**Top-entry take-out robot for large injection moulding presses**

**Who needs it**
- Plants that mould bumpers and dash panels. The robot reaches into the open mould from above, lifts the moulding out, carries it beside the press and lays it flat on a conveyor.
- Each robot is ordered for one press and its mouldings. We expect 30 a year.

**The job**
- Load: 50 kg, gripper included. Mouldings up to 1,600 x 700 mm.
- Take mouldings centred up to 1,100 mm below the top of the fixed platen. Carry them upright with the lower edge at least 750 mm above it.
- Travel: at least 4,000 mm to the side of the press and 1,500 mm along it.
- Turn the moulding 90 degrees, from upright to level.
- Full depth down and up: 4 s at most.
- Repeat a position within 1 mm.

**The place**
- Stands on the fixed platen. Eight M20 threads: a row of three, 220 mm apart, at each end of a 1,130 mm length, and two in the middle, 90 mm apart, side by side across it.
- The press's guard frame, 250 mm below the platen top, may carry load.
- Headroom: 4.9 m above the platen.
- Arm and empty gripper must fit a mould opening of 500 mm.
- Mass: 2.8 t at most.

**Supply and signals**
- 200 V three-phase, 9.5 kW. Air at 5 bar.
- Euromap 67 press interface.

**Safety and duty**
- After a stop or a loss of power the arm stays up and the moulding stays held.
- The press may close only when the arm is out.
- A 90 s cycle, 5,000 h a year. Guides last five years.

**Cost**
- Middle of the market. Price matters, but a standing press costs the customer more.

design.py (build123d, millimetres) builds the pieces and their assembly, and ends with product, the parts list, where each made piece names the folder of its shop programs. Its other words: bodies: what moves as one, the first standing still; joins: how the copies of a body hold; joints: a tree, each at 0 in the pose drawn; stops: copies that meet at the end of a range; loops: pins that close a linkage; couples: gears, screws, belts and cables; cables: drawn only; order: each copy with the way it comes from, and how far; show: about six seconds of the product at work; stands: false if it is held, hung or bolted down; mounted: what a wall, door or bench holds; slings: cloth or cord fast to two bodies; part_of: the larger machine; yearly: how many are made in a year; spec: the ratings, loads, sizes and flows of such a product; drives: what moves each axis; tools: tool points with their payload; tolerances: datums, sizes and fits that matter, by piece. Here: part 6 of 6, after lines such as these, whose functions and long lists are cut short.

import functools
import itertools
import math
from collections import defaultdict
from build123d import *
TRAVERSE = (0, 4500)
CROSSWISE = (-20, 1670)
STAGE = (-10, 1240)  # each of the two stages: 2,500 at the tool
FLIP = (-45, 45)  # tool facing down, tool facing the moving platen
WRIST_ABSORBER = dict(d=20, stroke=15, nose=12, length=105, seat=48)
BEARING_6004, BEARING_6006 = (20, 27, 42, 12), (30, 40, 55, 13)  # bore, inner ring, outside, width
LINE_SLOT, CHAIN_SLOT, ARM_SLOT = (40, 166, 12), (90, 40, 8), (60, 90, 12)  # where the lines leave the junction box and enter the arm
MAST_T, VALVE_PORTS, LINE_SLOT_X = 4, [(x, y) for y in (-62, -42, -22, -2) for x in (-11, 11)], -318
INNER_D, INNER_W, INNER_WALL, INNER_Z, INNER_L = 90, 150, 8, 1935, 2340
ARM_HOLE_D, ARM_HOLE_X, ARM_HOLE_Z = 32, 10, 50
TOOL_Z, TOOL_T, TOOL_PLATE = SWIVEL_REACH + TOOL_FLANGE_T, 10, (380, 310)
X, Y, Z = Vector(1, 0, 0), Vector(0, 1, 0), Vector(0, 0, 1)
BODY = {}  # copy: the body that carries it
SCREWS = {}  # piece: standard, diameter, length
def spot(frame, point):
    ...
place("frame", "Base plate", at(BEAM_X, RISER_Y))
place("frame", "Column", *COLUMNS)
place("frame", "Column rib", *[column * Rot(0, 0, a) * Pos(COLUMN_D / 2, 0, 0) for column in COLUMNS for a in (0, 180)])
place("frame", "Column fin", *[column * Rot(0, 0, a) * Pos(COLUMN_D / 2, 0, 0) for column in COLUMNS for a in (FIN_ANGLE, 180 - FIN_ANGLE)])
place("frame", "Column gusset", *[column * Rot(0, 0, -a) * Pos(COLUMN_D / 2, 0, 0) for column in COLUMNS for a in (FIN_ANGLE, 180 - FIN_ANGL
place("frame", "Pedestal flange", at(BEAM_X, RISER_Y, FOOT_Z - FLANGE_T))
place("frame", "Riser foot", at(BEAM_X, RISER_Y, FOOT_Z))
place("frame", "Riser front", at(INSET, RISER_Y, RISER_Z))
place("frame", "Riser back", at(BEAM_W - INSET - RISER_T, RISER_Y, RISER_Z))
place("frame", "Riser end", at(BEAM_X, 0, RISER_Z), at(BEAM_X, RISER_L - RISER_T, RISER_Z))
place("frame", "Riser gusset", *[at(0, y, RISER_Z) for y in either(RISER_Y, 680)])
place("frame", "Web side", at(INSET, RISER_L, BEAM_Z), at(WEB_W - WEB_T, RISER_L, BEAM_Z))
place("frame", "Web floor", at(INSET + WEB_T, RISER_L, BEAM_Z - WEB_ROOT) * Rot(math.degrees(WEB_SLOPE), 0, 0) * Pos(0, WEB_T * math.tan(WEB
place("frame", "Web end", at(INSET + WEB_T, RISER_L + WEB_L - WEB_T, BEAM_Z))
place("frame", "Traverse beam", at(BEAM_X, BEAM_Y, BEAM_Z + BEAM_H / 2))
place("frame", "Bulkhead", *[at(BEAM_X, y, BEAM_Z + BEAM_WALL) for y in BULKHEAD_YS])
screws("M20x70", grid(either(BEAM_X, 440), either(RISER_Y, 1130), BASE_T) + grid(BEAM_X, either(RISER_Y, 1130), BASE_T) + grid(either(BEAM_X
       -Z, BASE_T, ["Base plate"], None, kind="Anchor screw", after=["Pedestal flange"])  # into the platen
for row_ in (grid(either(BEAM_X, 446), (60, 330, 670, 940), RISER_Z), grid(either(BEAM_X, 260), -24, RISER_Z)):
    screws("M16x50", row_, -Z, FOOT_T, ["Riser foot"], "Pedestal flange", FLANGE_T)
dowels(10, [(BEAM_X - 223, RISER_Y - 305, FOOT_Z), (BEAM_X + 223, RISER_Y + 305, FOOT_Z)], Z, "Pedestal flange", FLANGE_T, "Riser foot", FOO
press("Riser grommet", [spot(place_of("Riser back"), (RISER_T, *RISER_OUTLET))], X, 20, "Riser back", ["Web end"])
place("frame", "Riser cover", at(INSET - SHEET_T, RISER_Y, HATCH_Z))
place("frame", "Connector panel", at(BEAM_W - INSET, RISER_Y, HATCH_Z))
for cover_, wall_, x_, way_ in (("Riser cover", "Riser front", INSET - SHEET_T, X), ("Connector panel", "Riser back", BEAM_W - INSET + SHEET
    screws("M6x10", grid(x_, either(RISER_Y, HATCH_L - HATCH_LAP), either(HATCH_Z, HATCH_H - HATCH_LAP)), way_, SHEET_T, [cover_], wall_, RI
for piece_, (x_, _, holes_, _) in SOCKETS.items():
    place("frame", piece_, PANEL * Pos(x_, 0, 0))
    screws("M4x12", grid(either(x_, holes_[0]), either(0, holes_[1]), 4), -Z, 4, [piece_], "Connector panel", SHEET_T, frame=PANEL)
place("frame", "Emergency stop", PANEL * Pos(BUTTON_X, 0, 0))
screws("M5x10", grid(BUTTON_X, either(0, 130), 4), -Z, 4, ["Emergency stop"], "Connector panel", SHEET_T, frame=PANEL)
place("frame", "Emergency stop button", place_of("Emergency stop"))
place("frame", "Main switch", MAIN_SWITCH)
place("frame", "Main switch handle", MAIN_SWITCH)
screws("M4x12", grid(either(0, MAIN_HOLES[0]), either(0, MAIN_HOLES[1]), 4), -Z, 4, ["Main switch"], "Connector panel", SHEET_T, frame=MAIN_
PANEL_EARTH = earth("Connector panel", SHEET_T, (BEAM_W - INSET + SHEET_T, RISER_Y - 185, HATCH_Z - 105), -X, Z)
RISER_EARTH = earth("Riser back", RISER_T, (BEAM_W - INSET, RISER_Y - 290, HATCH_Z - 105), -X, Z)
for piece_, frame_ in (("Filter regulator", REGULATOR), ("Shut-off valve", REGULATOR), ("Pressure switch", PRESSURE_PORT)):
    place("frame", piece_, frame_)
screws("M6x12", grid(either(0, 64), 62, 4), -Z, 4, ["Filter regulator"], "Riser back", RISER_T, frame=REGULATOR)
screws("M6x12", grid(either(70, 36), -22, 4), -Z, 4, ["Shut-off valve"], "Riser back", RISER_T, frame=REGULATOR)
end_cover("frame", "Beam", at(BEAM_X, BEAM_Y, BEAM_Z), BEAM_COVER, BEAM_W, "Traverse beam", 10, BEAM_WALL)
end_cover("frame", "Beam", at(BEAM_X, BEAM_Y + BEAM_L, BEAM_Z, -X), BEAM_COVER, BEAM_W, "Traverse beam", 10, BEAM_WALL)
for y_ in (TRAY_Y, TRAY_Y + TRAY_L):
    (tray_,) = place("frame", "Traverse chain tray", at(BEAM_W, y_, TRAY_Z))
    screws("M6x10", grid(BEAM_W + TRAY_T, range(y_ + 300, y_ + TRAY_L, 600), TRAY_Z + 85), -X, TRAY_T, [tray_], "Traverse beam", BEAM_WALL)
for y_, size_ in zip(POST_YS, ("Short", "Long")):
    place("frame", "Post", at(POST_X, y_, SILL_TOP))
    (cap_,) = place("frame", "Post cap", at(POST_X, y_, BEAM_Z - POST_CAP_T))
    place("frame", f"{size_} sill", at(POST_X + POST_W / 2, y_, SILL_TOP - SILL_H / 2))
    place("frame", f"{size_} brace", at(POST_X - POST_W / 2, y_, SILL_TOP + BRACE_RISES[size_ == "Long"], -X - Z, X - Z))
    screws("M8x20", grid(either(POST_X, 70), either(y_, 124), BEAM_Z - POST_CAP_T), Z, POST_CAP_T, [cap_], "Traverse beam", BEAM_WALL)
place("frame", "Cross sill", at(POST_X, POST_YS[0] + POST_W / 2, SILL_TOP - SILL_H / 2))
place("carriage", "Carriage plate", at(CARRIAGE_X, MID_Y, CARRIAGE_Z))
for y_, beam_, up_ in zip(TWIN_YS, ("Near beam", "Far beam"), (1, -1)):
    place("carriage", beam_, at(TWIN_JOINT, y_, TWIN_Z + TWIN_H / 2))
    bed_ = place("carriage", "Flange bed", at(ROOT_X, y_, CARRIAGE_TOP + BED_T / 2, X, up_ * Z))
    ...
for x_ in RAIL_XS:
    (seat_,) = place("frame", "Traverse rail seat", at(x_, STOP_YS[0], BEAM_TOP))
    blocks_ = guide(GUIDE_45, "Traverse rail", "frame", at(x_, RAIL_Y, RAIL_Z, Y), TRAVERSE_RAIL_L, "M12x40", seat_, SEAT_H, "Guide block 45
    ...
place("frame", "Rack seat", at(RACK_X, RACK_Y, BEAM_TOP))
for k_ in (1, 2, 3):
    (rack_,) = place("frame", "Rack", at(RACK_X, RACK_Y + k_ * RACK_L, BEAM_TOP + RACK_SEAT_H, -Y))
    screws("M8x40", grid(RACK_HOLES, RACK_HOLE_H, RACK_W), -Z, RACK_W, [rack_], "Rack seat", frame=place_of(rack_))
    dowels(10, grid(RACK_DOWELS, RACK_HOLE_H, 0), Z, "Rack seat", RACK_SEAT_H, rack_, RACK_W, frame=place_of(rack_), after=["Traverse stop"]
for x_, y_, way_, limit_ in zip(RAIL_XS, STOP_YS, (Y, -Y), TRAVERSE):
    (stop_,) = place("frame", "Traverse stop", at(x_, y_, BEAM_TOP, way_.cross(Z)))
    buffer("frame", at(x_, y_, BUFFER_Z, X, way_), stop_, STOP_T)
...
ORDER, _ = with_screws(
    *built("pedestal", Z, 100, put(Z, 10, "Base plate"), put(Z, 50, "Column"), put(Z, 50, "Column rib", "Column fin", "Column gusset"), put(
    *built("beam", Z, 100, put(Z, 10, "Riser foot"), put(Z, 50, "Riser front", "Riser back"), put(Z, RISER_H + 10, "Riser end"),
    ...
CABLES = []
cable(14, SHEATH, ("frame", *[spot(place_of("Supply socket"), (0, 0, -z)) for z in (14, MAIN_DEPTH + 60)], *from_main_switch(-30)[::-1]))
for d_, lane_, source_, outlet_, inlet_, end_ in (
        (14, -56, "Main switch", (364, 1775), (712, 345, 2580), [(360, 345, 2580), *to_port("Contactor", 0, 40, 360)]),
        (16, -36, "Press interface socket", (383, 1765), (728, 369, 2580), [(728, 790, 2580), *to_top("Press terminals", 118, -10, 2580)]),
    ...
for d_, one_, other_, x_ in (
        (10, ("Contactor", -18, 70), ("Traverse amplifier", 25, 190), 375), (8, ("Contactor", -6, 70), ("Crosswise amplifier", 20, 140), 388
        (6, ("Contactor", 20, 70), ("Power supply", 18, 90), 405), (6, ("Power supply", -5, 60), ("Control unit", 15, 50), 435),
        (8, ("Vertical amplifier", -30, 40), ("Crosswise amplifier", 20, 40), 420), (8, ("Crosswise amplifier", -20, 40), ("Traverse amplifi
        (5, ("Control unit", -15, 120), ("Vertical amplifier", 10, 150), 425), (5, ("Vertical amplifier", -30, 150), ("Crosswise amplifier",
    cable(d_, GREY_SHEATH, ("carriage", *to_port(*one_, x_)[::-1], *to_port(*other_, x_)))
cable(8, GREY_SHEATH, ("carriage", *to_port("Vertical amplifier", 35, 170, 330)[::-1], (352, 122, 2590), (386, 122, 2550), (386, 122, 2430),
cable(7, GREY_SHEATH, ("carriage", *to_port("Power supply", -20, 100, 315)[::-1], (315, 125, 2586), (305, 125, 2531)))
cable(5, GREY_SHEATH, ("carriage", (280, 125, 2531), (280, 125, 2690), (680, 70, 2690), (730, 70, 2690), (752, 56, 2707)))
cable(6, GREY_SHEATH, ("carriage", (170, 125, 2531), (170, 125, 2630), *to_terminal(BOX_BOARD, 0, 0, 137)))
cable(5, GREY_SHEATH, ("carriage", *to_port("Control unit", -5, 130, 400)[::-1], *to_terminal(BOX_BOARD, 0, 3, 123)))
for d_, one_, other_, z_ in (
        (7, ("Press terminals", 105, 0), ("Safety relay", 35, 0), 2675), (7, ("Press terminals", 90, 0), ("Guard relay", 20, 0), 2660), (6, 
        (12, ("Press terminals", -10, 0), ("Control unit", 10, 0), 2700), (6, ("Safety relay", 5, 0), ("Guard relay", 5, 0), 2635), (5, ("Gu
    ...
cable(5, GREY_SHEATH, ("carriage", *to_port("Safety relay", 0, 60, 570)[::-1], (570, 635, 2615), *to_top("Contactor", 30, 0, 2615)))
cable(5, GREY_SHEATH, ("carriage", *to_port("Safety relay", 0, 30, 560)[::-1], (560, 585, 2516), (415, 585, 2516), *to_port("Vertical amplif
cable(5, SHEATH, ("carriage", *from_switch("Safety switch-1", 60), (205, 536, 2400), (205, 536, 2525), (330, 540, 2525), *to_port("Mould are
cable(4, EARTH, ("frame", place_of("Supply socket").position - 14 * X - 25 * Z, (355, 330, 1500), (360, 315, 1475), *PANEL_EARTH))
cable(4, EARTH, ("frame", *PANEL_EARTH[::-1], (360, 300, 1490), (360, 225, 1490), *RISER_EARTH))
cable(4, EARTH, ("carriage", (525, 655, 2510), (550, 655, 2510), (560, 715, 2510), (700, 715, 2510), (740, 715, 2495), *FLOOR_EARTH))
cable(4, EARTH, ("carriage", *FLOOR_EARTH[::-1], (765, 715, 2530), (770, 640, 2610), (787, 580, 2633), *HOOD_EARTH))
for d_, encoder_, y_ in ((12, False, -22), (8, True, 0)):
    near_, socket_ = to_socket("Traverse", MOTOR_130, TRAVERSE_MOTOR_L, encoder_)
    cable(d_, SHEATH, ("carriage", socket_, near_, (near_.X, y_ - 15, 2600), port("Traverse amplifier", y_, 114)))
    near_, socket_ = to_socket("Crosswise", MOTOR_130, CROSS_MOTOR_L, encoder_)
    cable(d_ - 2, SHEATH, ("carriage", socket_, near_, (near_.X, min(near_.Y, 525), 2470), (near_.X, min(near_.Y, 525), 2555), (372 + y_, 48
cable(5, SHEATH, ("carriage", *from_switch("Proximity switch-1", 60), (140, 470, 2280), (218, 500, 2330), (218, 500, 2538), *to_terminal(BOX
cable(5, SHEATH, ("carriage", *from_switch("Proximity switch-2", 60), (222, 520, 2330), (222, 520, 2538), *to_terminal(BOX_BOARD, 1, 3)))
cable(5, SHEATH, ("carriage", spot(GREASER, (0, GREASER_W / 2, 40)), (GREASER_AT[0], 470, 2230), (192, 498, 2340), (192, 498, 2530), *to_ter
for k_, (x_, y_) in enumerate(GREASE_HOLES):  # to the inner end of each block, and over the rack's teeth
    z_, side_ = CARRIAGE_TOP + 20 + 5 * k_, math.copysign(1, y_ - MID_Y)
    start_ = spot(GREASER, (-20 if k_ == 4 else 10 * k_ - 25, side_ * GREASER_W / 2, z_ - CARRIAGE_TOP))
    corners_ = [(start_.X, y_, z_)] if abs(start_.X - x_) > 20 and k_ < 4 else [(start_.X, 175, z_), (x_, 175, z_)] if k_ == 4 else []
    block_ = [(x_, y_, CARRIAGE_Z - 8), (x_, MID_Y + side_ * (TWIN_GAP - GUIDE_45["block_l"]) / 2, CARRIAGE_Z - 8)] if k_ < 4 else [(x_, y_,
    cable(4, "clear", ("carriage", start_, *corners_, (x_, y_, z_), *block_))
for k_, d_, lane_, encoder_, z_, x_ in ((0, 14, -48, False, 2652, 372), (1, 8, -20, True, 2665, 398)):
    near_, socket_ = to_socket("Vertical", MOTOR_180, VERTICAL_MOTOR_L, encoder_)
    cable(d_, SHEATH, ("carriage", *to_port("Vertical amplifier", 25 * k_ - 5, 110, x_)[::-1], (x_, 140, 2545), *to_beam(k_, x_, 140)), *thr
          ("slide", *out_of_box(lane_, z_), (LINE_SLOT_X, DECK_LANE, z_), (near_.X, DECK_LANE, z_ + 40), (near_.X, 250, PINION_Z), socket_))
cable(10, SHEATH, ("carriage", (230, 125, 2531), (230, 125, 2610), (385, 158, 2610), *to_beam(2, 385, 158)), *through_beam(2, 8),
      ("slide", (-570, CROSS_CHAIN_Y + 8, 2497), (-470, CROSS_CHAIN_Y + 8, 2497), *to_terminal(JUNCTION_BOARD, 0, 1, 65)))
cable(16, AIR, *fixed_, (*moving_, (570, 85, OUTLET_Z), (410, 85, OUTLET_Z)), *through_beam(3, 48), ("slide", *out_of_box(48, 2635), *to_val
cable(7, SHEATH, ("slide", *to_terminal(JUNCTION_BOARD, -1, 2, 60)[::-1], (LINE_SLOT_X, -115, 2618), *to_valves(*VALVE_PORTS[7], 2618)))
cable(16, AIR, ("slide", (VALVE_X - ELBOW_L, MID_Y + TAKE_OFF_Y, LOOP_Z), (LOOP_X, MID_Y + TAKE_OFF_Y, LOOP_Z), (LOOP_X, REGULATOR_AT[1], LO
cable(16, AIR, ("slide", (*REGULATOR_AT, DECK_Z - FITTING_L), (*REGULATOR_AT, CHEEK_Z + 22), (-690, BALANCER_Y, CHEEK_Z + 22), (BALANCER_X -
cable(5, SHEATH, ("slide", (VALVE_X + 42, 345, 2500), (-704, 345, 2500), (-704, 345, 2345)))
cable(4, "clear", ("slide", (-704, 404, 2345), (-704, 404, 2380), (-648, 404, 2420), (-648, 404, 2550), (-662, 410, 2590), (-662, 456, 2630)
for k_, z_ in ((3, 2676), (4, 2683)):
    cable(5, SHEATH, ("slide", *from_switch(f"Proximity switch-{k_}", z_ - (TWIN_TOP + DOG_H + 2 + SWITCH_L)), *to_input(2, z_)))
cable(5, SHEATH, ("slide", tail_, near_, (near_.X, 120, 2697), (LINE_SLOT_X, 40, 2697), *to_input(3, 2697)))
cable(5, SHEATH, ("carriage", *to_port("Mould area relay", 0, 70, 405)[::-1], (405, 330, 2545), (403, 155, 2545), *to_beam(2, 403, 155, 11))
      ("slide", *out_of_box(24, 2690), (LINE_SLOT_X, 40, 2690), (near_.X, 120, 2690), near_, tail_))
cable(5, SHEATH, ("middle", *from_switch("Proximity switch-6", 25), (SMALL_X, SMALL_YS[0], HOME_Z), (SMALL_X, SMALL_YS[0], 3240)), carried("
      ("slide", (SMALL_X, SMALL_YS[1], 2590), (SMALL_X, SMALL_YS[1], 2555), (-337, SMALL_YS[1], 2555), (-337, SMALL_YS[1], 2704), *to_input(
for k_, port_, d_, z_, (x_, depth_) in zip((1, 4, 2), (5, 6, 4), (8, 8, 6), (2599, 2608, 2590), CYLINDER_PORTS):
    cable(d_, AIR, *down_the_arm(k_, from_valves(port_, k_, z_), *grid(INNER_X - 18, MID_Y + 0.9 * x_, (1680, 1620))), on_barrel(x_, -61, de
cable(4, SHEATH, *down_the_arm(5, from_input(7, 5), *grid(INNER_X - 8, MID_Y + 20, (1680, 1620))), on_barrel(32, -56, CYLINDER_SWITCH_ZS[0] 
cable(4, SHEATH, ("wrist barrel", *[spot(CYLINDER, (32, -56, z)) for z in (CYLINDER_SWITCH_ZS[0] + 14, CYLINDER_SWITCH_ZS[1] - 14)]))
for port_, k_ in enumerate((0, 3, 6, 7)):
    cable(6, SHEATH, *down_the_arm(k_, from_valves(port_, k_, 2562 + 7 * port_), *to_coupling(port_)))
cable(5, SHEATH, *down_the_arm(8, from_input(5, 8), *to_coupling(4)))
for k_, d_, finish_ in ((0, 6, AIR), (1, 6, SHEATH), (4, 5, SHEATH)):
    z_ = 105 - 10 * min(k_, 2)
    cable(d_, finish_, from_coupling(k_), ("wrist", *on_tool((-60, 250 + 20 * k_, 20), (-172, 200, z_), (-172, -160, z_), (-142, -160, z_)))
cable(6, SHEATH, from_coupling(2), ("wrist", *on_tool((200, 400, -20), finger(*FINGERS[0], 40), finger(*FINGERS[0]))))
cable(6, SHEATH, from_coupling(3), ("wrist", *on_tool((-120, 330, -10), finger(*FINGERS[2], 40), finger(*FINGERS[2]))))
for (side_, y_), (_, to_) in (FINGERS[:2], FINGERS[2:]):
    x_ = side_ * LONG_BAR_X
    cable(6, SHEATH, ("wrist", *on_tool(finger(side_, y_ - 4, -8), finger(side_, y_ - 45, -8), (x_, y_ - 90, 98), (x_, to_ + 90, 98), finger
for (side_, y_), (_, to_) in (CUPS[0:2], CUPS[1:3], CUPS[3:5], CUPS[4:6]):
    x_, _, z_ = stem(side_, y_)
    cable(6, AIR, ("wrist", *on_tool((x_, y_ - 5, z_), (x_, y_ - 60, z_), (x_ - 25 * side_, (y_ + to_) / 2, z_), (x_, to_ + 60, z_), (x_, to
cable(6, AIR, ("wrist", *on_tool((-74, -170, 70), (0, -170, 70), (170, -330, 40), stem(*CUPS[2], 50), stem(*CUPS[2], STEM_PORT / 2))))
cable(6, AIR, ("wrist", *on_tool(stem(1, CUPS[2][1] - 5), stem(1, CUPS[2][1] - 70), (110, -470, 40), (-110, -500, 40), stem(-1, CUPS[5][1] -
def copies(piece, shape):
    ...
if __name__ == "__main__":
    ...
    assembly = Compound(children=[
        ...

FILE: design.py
        *copies("Post bracket", make_post_bracket()),  # Post bracket
        *copies("Switch cam", make_switch_cam()),  # Switch cam
        *copies("Cable carrier chain small", make_chain("Cable carrier chain small")),  # Cable carrier chain small
        *copies("Inner stage", make_inner_stage()),  # Inner stage
        *copies("Belt spacer", make_belt_spacer()),  # Belt spacer
        *copies("Arm flange", make_arm_flange()),  # Arm flange
        *copies("Extension flange", make_extension_flange()),  # Extension flange
        *copies("Arm extension", make_arm_extension()),  # Arm extension
        *copies("Wrist head", make_wrist_head()),  # Wrist head
        *copies("Chain hanger", make_chain_hanger()),  # Chain hanger
        *copies("Arm lid", make_arm_lid()),  # Arm lid
        *copies("Catch", make_catch()),  # Catch
        *copies("Arm slot grommet", make_slot_grommet(ARM_SLOT, MAST_T)),  # Arm slot grommet
        *copies("Arm grommet", make_grommet(ARM_HOLE_D, INNER_WALL)),  # Arm grommet
        *copies("Cable carrier chain tall", make_chain("Cable carrier chain tall")),  # Cable carrier chain tall
        *copies("Wrist cover", make_wrist_cover()),  # Wrist cover
        *copies("Tool flange", make_tool_flange()),  # Tool flange
        *copies("Pivot shaft", make_pivot_shaft()),  # Pivot shaft
        *copies("Crank pin", make_crank_pin()),  # Crank pin
        *copies("Cylinder pin", make_cylinder_pin()),  # Cylinder pin
        *copies("Near fork plate", make_near_fork_plate()),  # Near fork plate
        *copies("Bearing 6006 outer ring", make_ring(BEARING_6006, False)),  # Bearing 6006 outer ring
        *copies("Bearing 6006 inner ring", make_ring(BEARING_6006, True)),  # Bearing 6006 inner ring
        *copies("Pivot spacer", make_pivot_spacer()),  # Pivot spacer
        *copies("Cylinder spacer", make_cylinder_spacer()),  # Cylinder spacer
        *copies("Bearing cap", make_bearing_cap()),  # Bearing cap
        *copies("Swivel arm", make_swivel_arm()),  # Swivel arm
        *copies("Far fork plate", make_far_fork_plate()),  # Far fork plate
        *copies("Wrist cylinder", make_wrist_cylinder()),  # Wrist cylinder
        *copies("Wrist cylinder rod", make_wrist_cylinder_rod()),  # Wrist cylinder rod
        *copies("Cylinder switch", make_cylinder_switch()),  # Cylinder switch
        *copies("Absorber holder", make_absorber_holder()),  # Absorber holder
        *copies("Shock absorber", make_absorber(WRIST_ABSORBER)),  # Shock absorber
        *copies("Thin nut M20", make_thin_nut(20)),  # Thin nut M20
        *copies("Stop screw", make_stop_screw()),  # Stop screw
        *copies("Stop nut", make_thin_nut(12)),  # Stop nut
        *copies("Coupling strip", make_coupling_strip()),  # Coupling strip
        *copies("Gripper socket", make_gripper_socket()),  # Gripper socket
        *copies("Tool plate", make_tool_plate()),  # Tool plate
        *copies("Long bar", make_long_bar()),  # Long bar
        *copies("Cross bar", make_cross_bar()),  # Cross bar
        *copies("Bar plug", make_bar_plug()),  # Bar plug
        *copies("Slot nut", make_slot_nut()),  # Slot nut
        *copies("Bar washer", make_bar_washer()),  # Bar washer
        *copies("Holder", make_holder()),  # Holder
        *copies("Cup stem", make_cup_stem()),  # Cup stem
        *copies("Suction cup", make_suction_cup()),  # Suction cup
        *copies("Thin nut M16", make_thin_nut(16)),  # Thin nut M16
        *copies("Gripper finger", make_gripper_finger()),  # Gripper finger
        *copies("Gripper finger jaw", make_gripper_finger_jaw()),  # Gripper finger jaw
        *copies("Nest", make_nest()),  # Nest
        *copies("Compression limiter", make_compression_limiter()),  # Compression limiter
        *copies("Vacuum ejector", make_vacuum_ejector()),  # Vacuum ejector
        *copies("Countersunk screw M3x10", make_screw(*SCREWS["Countersunk screw M3x10"])),  # Countersunk screw M3x10
        *copies("Set screw M8x10", make_screw(*SCREWS["Set screw M8x10"])),  # Set screw M8x10
        *copies("Screw M3x6", make_screw(*SCREWS["Screw M3x6"])),  # Screw M3x6
        *copies("Screw M4x12", make_screw(*SCREWS["Screw M4x12"])),  # Screw M4x12
        *copies("Screw M5x10", make_screw(*SCREWS["Screw M5x10"])),  # Screw M5x10
        *copies("Screw M5x12", make_screw(*SCREWS["Screw M5x12"])),  # Screw M5x12
        *copies("Screw M5x16", make_screw(*SCREWS["Screw M5x16"])),  # Screw M5x16
        *copies("Screw M6x10", make_screw(*SCREWS["Screw M6x10"])),  # Screw M6x10
        *copies("Screw M6x12", make_screw(*SCREWS["Screw M6x12"])),  # Screw M6x12
        *copies("Screw M6x16", make_screw(*SCREWS["Screw M6x16"])),  # Screw M6x16
        *copies("Screw M6x20", make_screw(*SCREWS["Screw M6x20"])),  # Screw M6x20
        *copies("Screw M6x25", make_screw(*SCREWS["Screw M6x25"])),  # Screw M6x25
        *copies("Screw M6x30", make_screw(*SCREWS["Screw M6x30"])),  # Screw M6x30
        *copies("Screw M6x40", make_screw(*SCREWS["Screw M6x40"])),  # Screw M6x40
        *copies("Screw M6x60", make_screw(*SCREWS["Screw M6x60"])),  # Screw M6x60
        *copies("Screw M6x90", make_screw(*SCREWS["Screw M6x90"])),  # Screw M6x90
        *copies("Screw M8x20", make_screw(*SCREWS["Screw M8x20"])),  # Screw M8x20
        *copies("Screw M8x25", make_screw(*SCREWS["Screw M8x25"])),  # Screw M8x25
        *copies("Screw M8x30", make_screw(*SCREWS["Screw M8x30"])),  # Screw M8x30
        *copies("Screw M8x35", make_screw(*SCREWS["Screw M8x35"])),  # Screw M8x35
        *copies("Screw M8x40", make_screw(*SCREWS["Screw M8x40"])),  # Screw M8x40
        *copies("Screw M8x45", make_screw(*SCREWS["Screw M8x45"])),  # Screw M8x45
        *copies("Screw M8x55", make_screw(*SCREWS["Screw M8x55"])),  # Screw M8x55
        *copies("Screw M8x80", make_screw(*SCREWS["Screw M8x80"])),  # Screw M8x80
        *copies("Screw M8x90", make_screw(*SCREWS["Screw M8x90"])),  # Screw M8x90
        *copies("Screw M10x25", make_screw(*SCREWS["Screw M10x25"])),  # Screw M10x25
        *copies("Screw M10x30", make_screw(*SCREWS["Screw M10x30"])),  # Screw M10x30
        *copies("Screw M10x35", make_screw(*SCREWS["Screw M10x35"])),  # Screw M10x35
        *copies("Screw M10x40", make_screw(*SCREWS["Screw M10x40"])),  # Screw M10x40
        *copies("Screw M10x55", make_screw(*SCREWS["Screw M10x55"])),  # Screw M10x55
        *copies("Screw M12x35", make_screw(*SCREWS["Screw M12x35"])),  # Screw M12x35
        *copies("Screw M12x40", make_screw(*SCREWS["Screw M12x40"])),  # Screw M12x40
        *copies("Screw M16x50", make_screw(*SCREWS["Screw M16x50"])),  # Screw M16x50
        *copies("Anchor screw M20x70", make_screw(*SCREWS["Anchor screw M20x70"])),  # Anchor screw M20x70
        *copies("Button screw M4x20", make_screw(*SCREWS["Button screw M4x20"])),  # Button screw M4x20
        *copies("Button screw M4x25", make_screw(*SCREWS["Button screw M4x25"])),  # Button screw M4x25
        *copies("Button screw M5x8", make_screw(*SCREWS["Button screw M5x8"])),  # Button screw M5x8
        *copies("Button screw M5x10", make_screw(*SCREWS["Button screw M5x10"])),  # Button screw M5x10
        *copies("Button screw M5x12", make_screw(*SCREWS["Button screw M5x12"])),  # Button screw M5x12
        *copies("Button screw M6x10", make_screw(*SCREWS["Button screw M6x10"])),  # Button screw M6x10
        *copies("Button screw M6x12", make_screw(*SCREWS["Button screw M6x12"])),  # Button screw M6x12
        *copies("Button screw M6x16", make_screw(*SCREWS["Button screw M6x16"])),  # Button screw M6x16
        *copies("Button screw M6x35", make_screw(*SCREWS["Button screw M6x35"])),  # Button screw M6x35
        *copies("Button screw M6x40", make_screw(*SCREWS["Button screw M6x40"])),  # Button screw M6x40
    ])

product = {
    "name": "Twin-beam telescopic take-out robot",
    "yearly": 30,
    "part_of": "injection moulding machine",
    "pieces": PIECES,

    "bodies": {body: [copy for copy in BODY if BODY[copy] == body] for body in dict.fromkeys(BODY.values())},
    "joins": JOINS,
    "tolerances": {"together": [  # the dowel holes are reamed through both pieces, which are then match-marked and stay a pair
        ["Pedestal flange", "Riser foot"], ["Arm flange", "Extension flange"], ["Deck", "Belt anchor"], ["Front plate", "Belt anchor"], ["Inner stage", "Belt spacer"]]},
    "joints": JOINTS,
    "stops": [{"joint": name, "at": limit, "between": pair} for name, limits, pairs in (
        ("traverse", TRAVERSE, (["Safety absorber-1", "Strike block-1"], ["Safety absorber-2", "Strike block-2"])),
        ("crosswise", CROSSWISE, (["Striker-1", "Crosswise absorber-1"], ["Striker-1", "Crosswise absorber-2"])),
        ("vertical", STAGE, (["Buffer-3", "Bottom plate-1"], ["Buffer-4", "Near cheek-1"])),
        ("telescope", STAGE[1:], (["Catch-1", "Safety absorber-3"],)),
        ("flip", FLIP, (["Tool flange-1", "Stop screw-1"], ["Tool flange-1", "Stop screw-2"])),
    ) for limit, pair in zip(limits, pairs)],
    "loops": [{"between": ["wrist rod", "wrist"], "at": list(CYLINDER_EYE), "axis": list(Y)}],
    "couples": COUPLES,
    "slings": [["Cable carrier chain traverse-1", "frame", "carriage"], ["Cable carrier chain crosswise-1", "carriage", "slide"],
               ["Cable carrier chain tall-1", "slide", "inner"], ["Cable carrier chain small-1", "slide", "middle"]],
    "drives": [  # motor torque x ratio x 0.95 over the pitch radius, with the peaks limited to the reducers' ratings; the wrist at 5 bar, at the ends of its swing and in the middle
        {"joint": "traverse", "by": ["Traverse motor-1", "Traverse motor rotor-1"], "rated": 1815, "peak": 4200, "speed": 1500, "brake": True},
        {"joint": "crosswise", "by": ["Crosswise motor-1", "Crosswise motor rotor-1"], "rated": 990, "peak": 2950, "speed": 1200, "brake": True},
        {"joint": "vertical", "by": ["Vertical motor-1", "Vertical motor rotor-1"], "rated": 4085, "peak": 11200, "speed": 1040, "brake": True},
        {"joint": "flip", "by": ["Wrist cylinder-1", "Wrist cylinder rod-1"], "rated": 155, "peak": 230, "speed": 60, "brake": True},
        *[{"joint": jaw, "by": [f"Gripper finger-{k}", f"Gripper finger jaw-{k}"], "rated": 1.7, "peak": 1.7, "speed": 600} for k, jaw in enumerate(JAWS, 1)],
    ],
    "tools": [{"on": "Tool flange-1", "at": list(spot(TOOL, (0, 0, TOOL_Z))), "payload_kg": 50}],
    # Rails. 200 V three-phase, from the 35 A supply socket through the lockable 32 A main switch to the driver box; there through the breaker to the power supply, and through breaker and contactor to the three amplifiers.
    #   24 V, 10 A, from the power supply to the controller, and through the terminal block's electronic fuses to the relays and brakes (4 A), fan, each board and the valves (1 A each).
    # Each motor: its own amplifier (55, 35 and 85 A peak) by a power cable, and its encoder by a second cable. The amplifiers share a DC bus, and brake into the resistor.
    # Brakes, 1 A each: the amplifier's own brake output works a channel of the brake relay, whose varistor lies across the coil; two cores of the motor's power cable reach it.
    #   The brakes' 24 V comes through the late contacts of safety relay and guard relay. Without power the springs apply them, and the amplifiers short the windings.
    # The Euromap 67 socket and the pendant socket (stop button, enabling switch, mode key, data) end on the press terminals, and go on from there:
    #   Emergency stop, two channels: the press's, the pendant's and the riser's buttons in series to the safety relay, and the robot's own contacts back to the press.
    #   Guards, two channels: to the guard relay, with the pendant's enabling switch for teaching. The handshake signals and the pendant's data: to the controller.
    #   Either relay at once ramps all three axes down and takes the 24 V off the valves; 0.6 s later it drops the torque, the contactor and the brakes.
    #   Mould area free: a contact of the mould area relay, shut only while a safety switch sees the raised arm's cam or the zone cam. Their leads pass no board.
    # Board in the driver box: both traverse switches and the pressure switch; it starts the carriage's lubricator.
    # Board in the junction box, on the arm's bus cable: the two crosswise switches on one input, the arm's cams, the inner stage's switch, vacuum, and each end of the wrist.
    #   Its six outputs: vacuum, blow-off, both rows of fingers, each way of the wrist, and the rod lock. The arm goes down only when a wrist switch and the pressure switch are on.
    #   With the valves' 24 V off, the wrist's valve shuts, its rod lock closes, and vacuum and fingers keep hold. The vertical rack's lubricator: 24 V from the manifold.
    "cables": CABLES,
    "order": ORDER,
    "show": [
        {"move": {"flip": 45, "crosswise": 700} | dict.fromkeys(JAWS, 90), "seconds": 0.9}, {"move": {"vertical": 500}, "seconds": 0.8}, {"move": {"crosswise": 900}, "seconds": 0.4},
        {"move": dict.fromkeys(JAWS, 0), "seconds": 0.2}, {"move": {"crosswise": 700}, "seconds": 0.4}, {"move": {"vertical": 0}, "seconds": 0.8},
        {"move": {"traverse": 2400, "flip": -45, "crosswise": 1200}, "seconds": 2}, {"move": {"vertical": 500}, "seconds": 0.8},
        {"move": dict.fromkeys(JAWS, 90), "seconds": 0.2}, {"move": {"vertical": 0}, "seconds": 0.8},
    ],
    "stands": False,
    "mounted": ["Base plate-1"],  # the sills too are held: they are packed to height and welded to the press's guard frame
    "spec": {"grams": 2150000, "volts": 200, "watts": 9500},  # the mass is an estimate, with pedestal, props and gripper
}
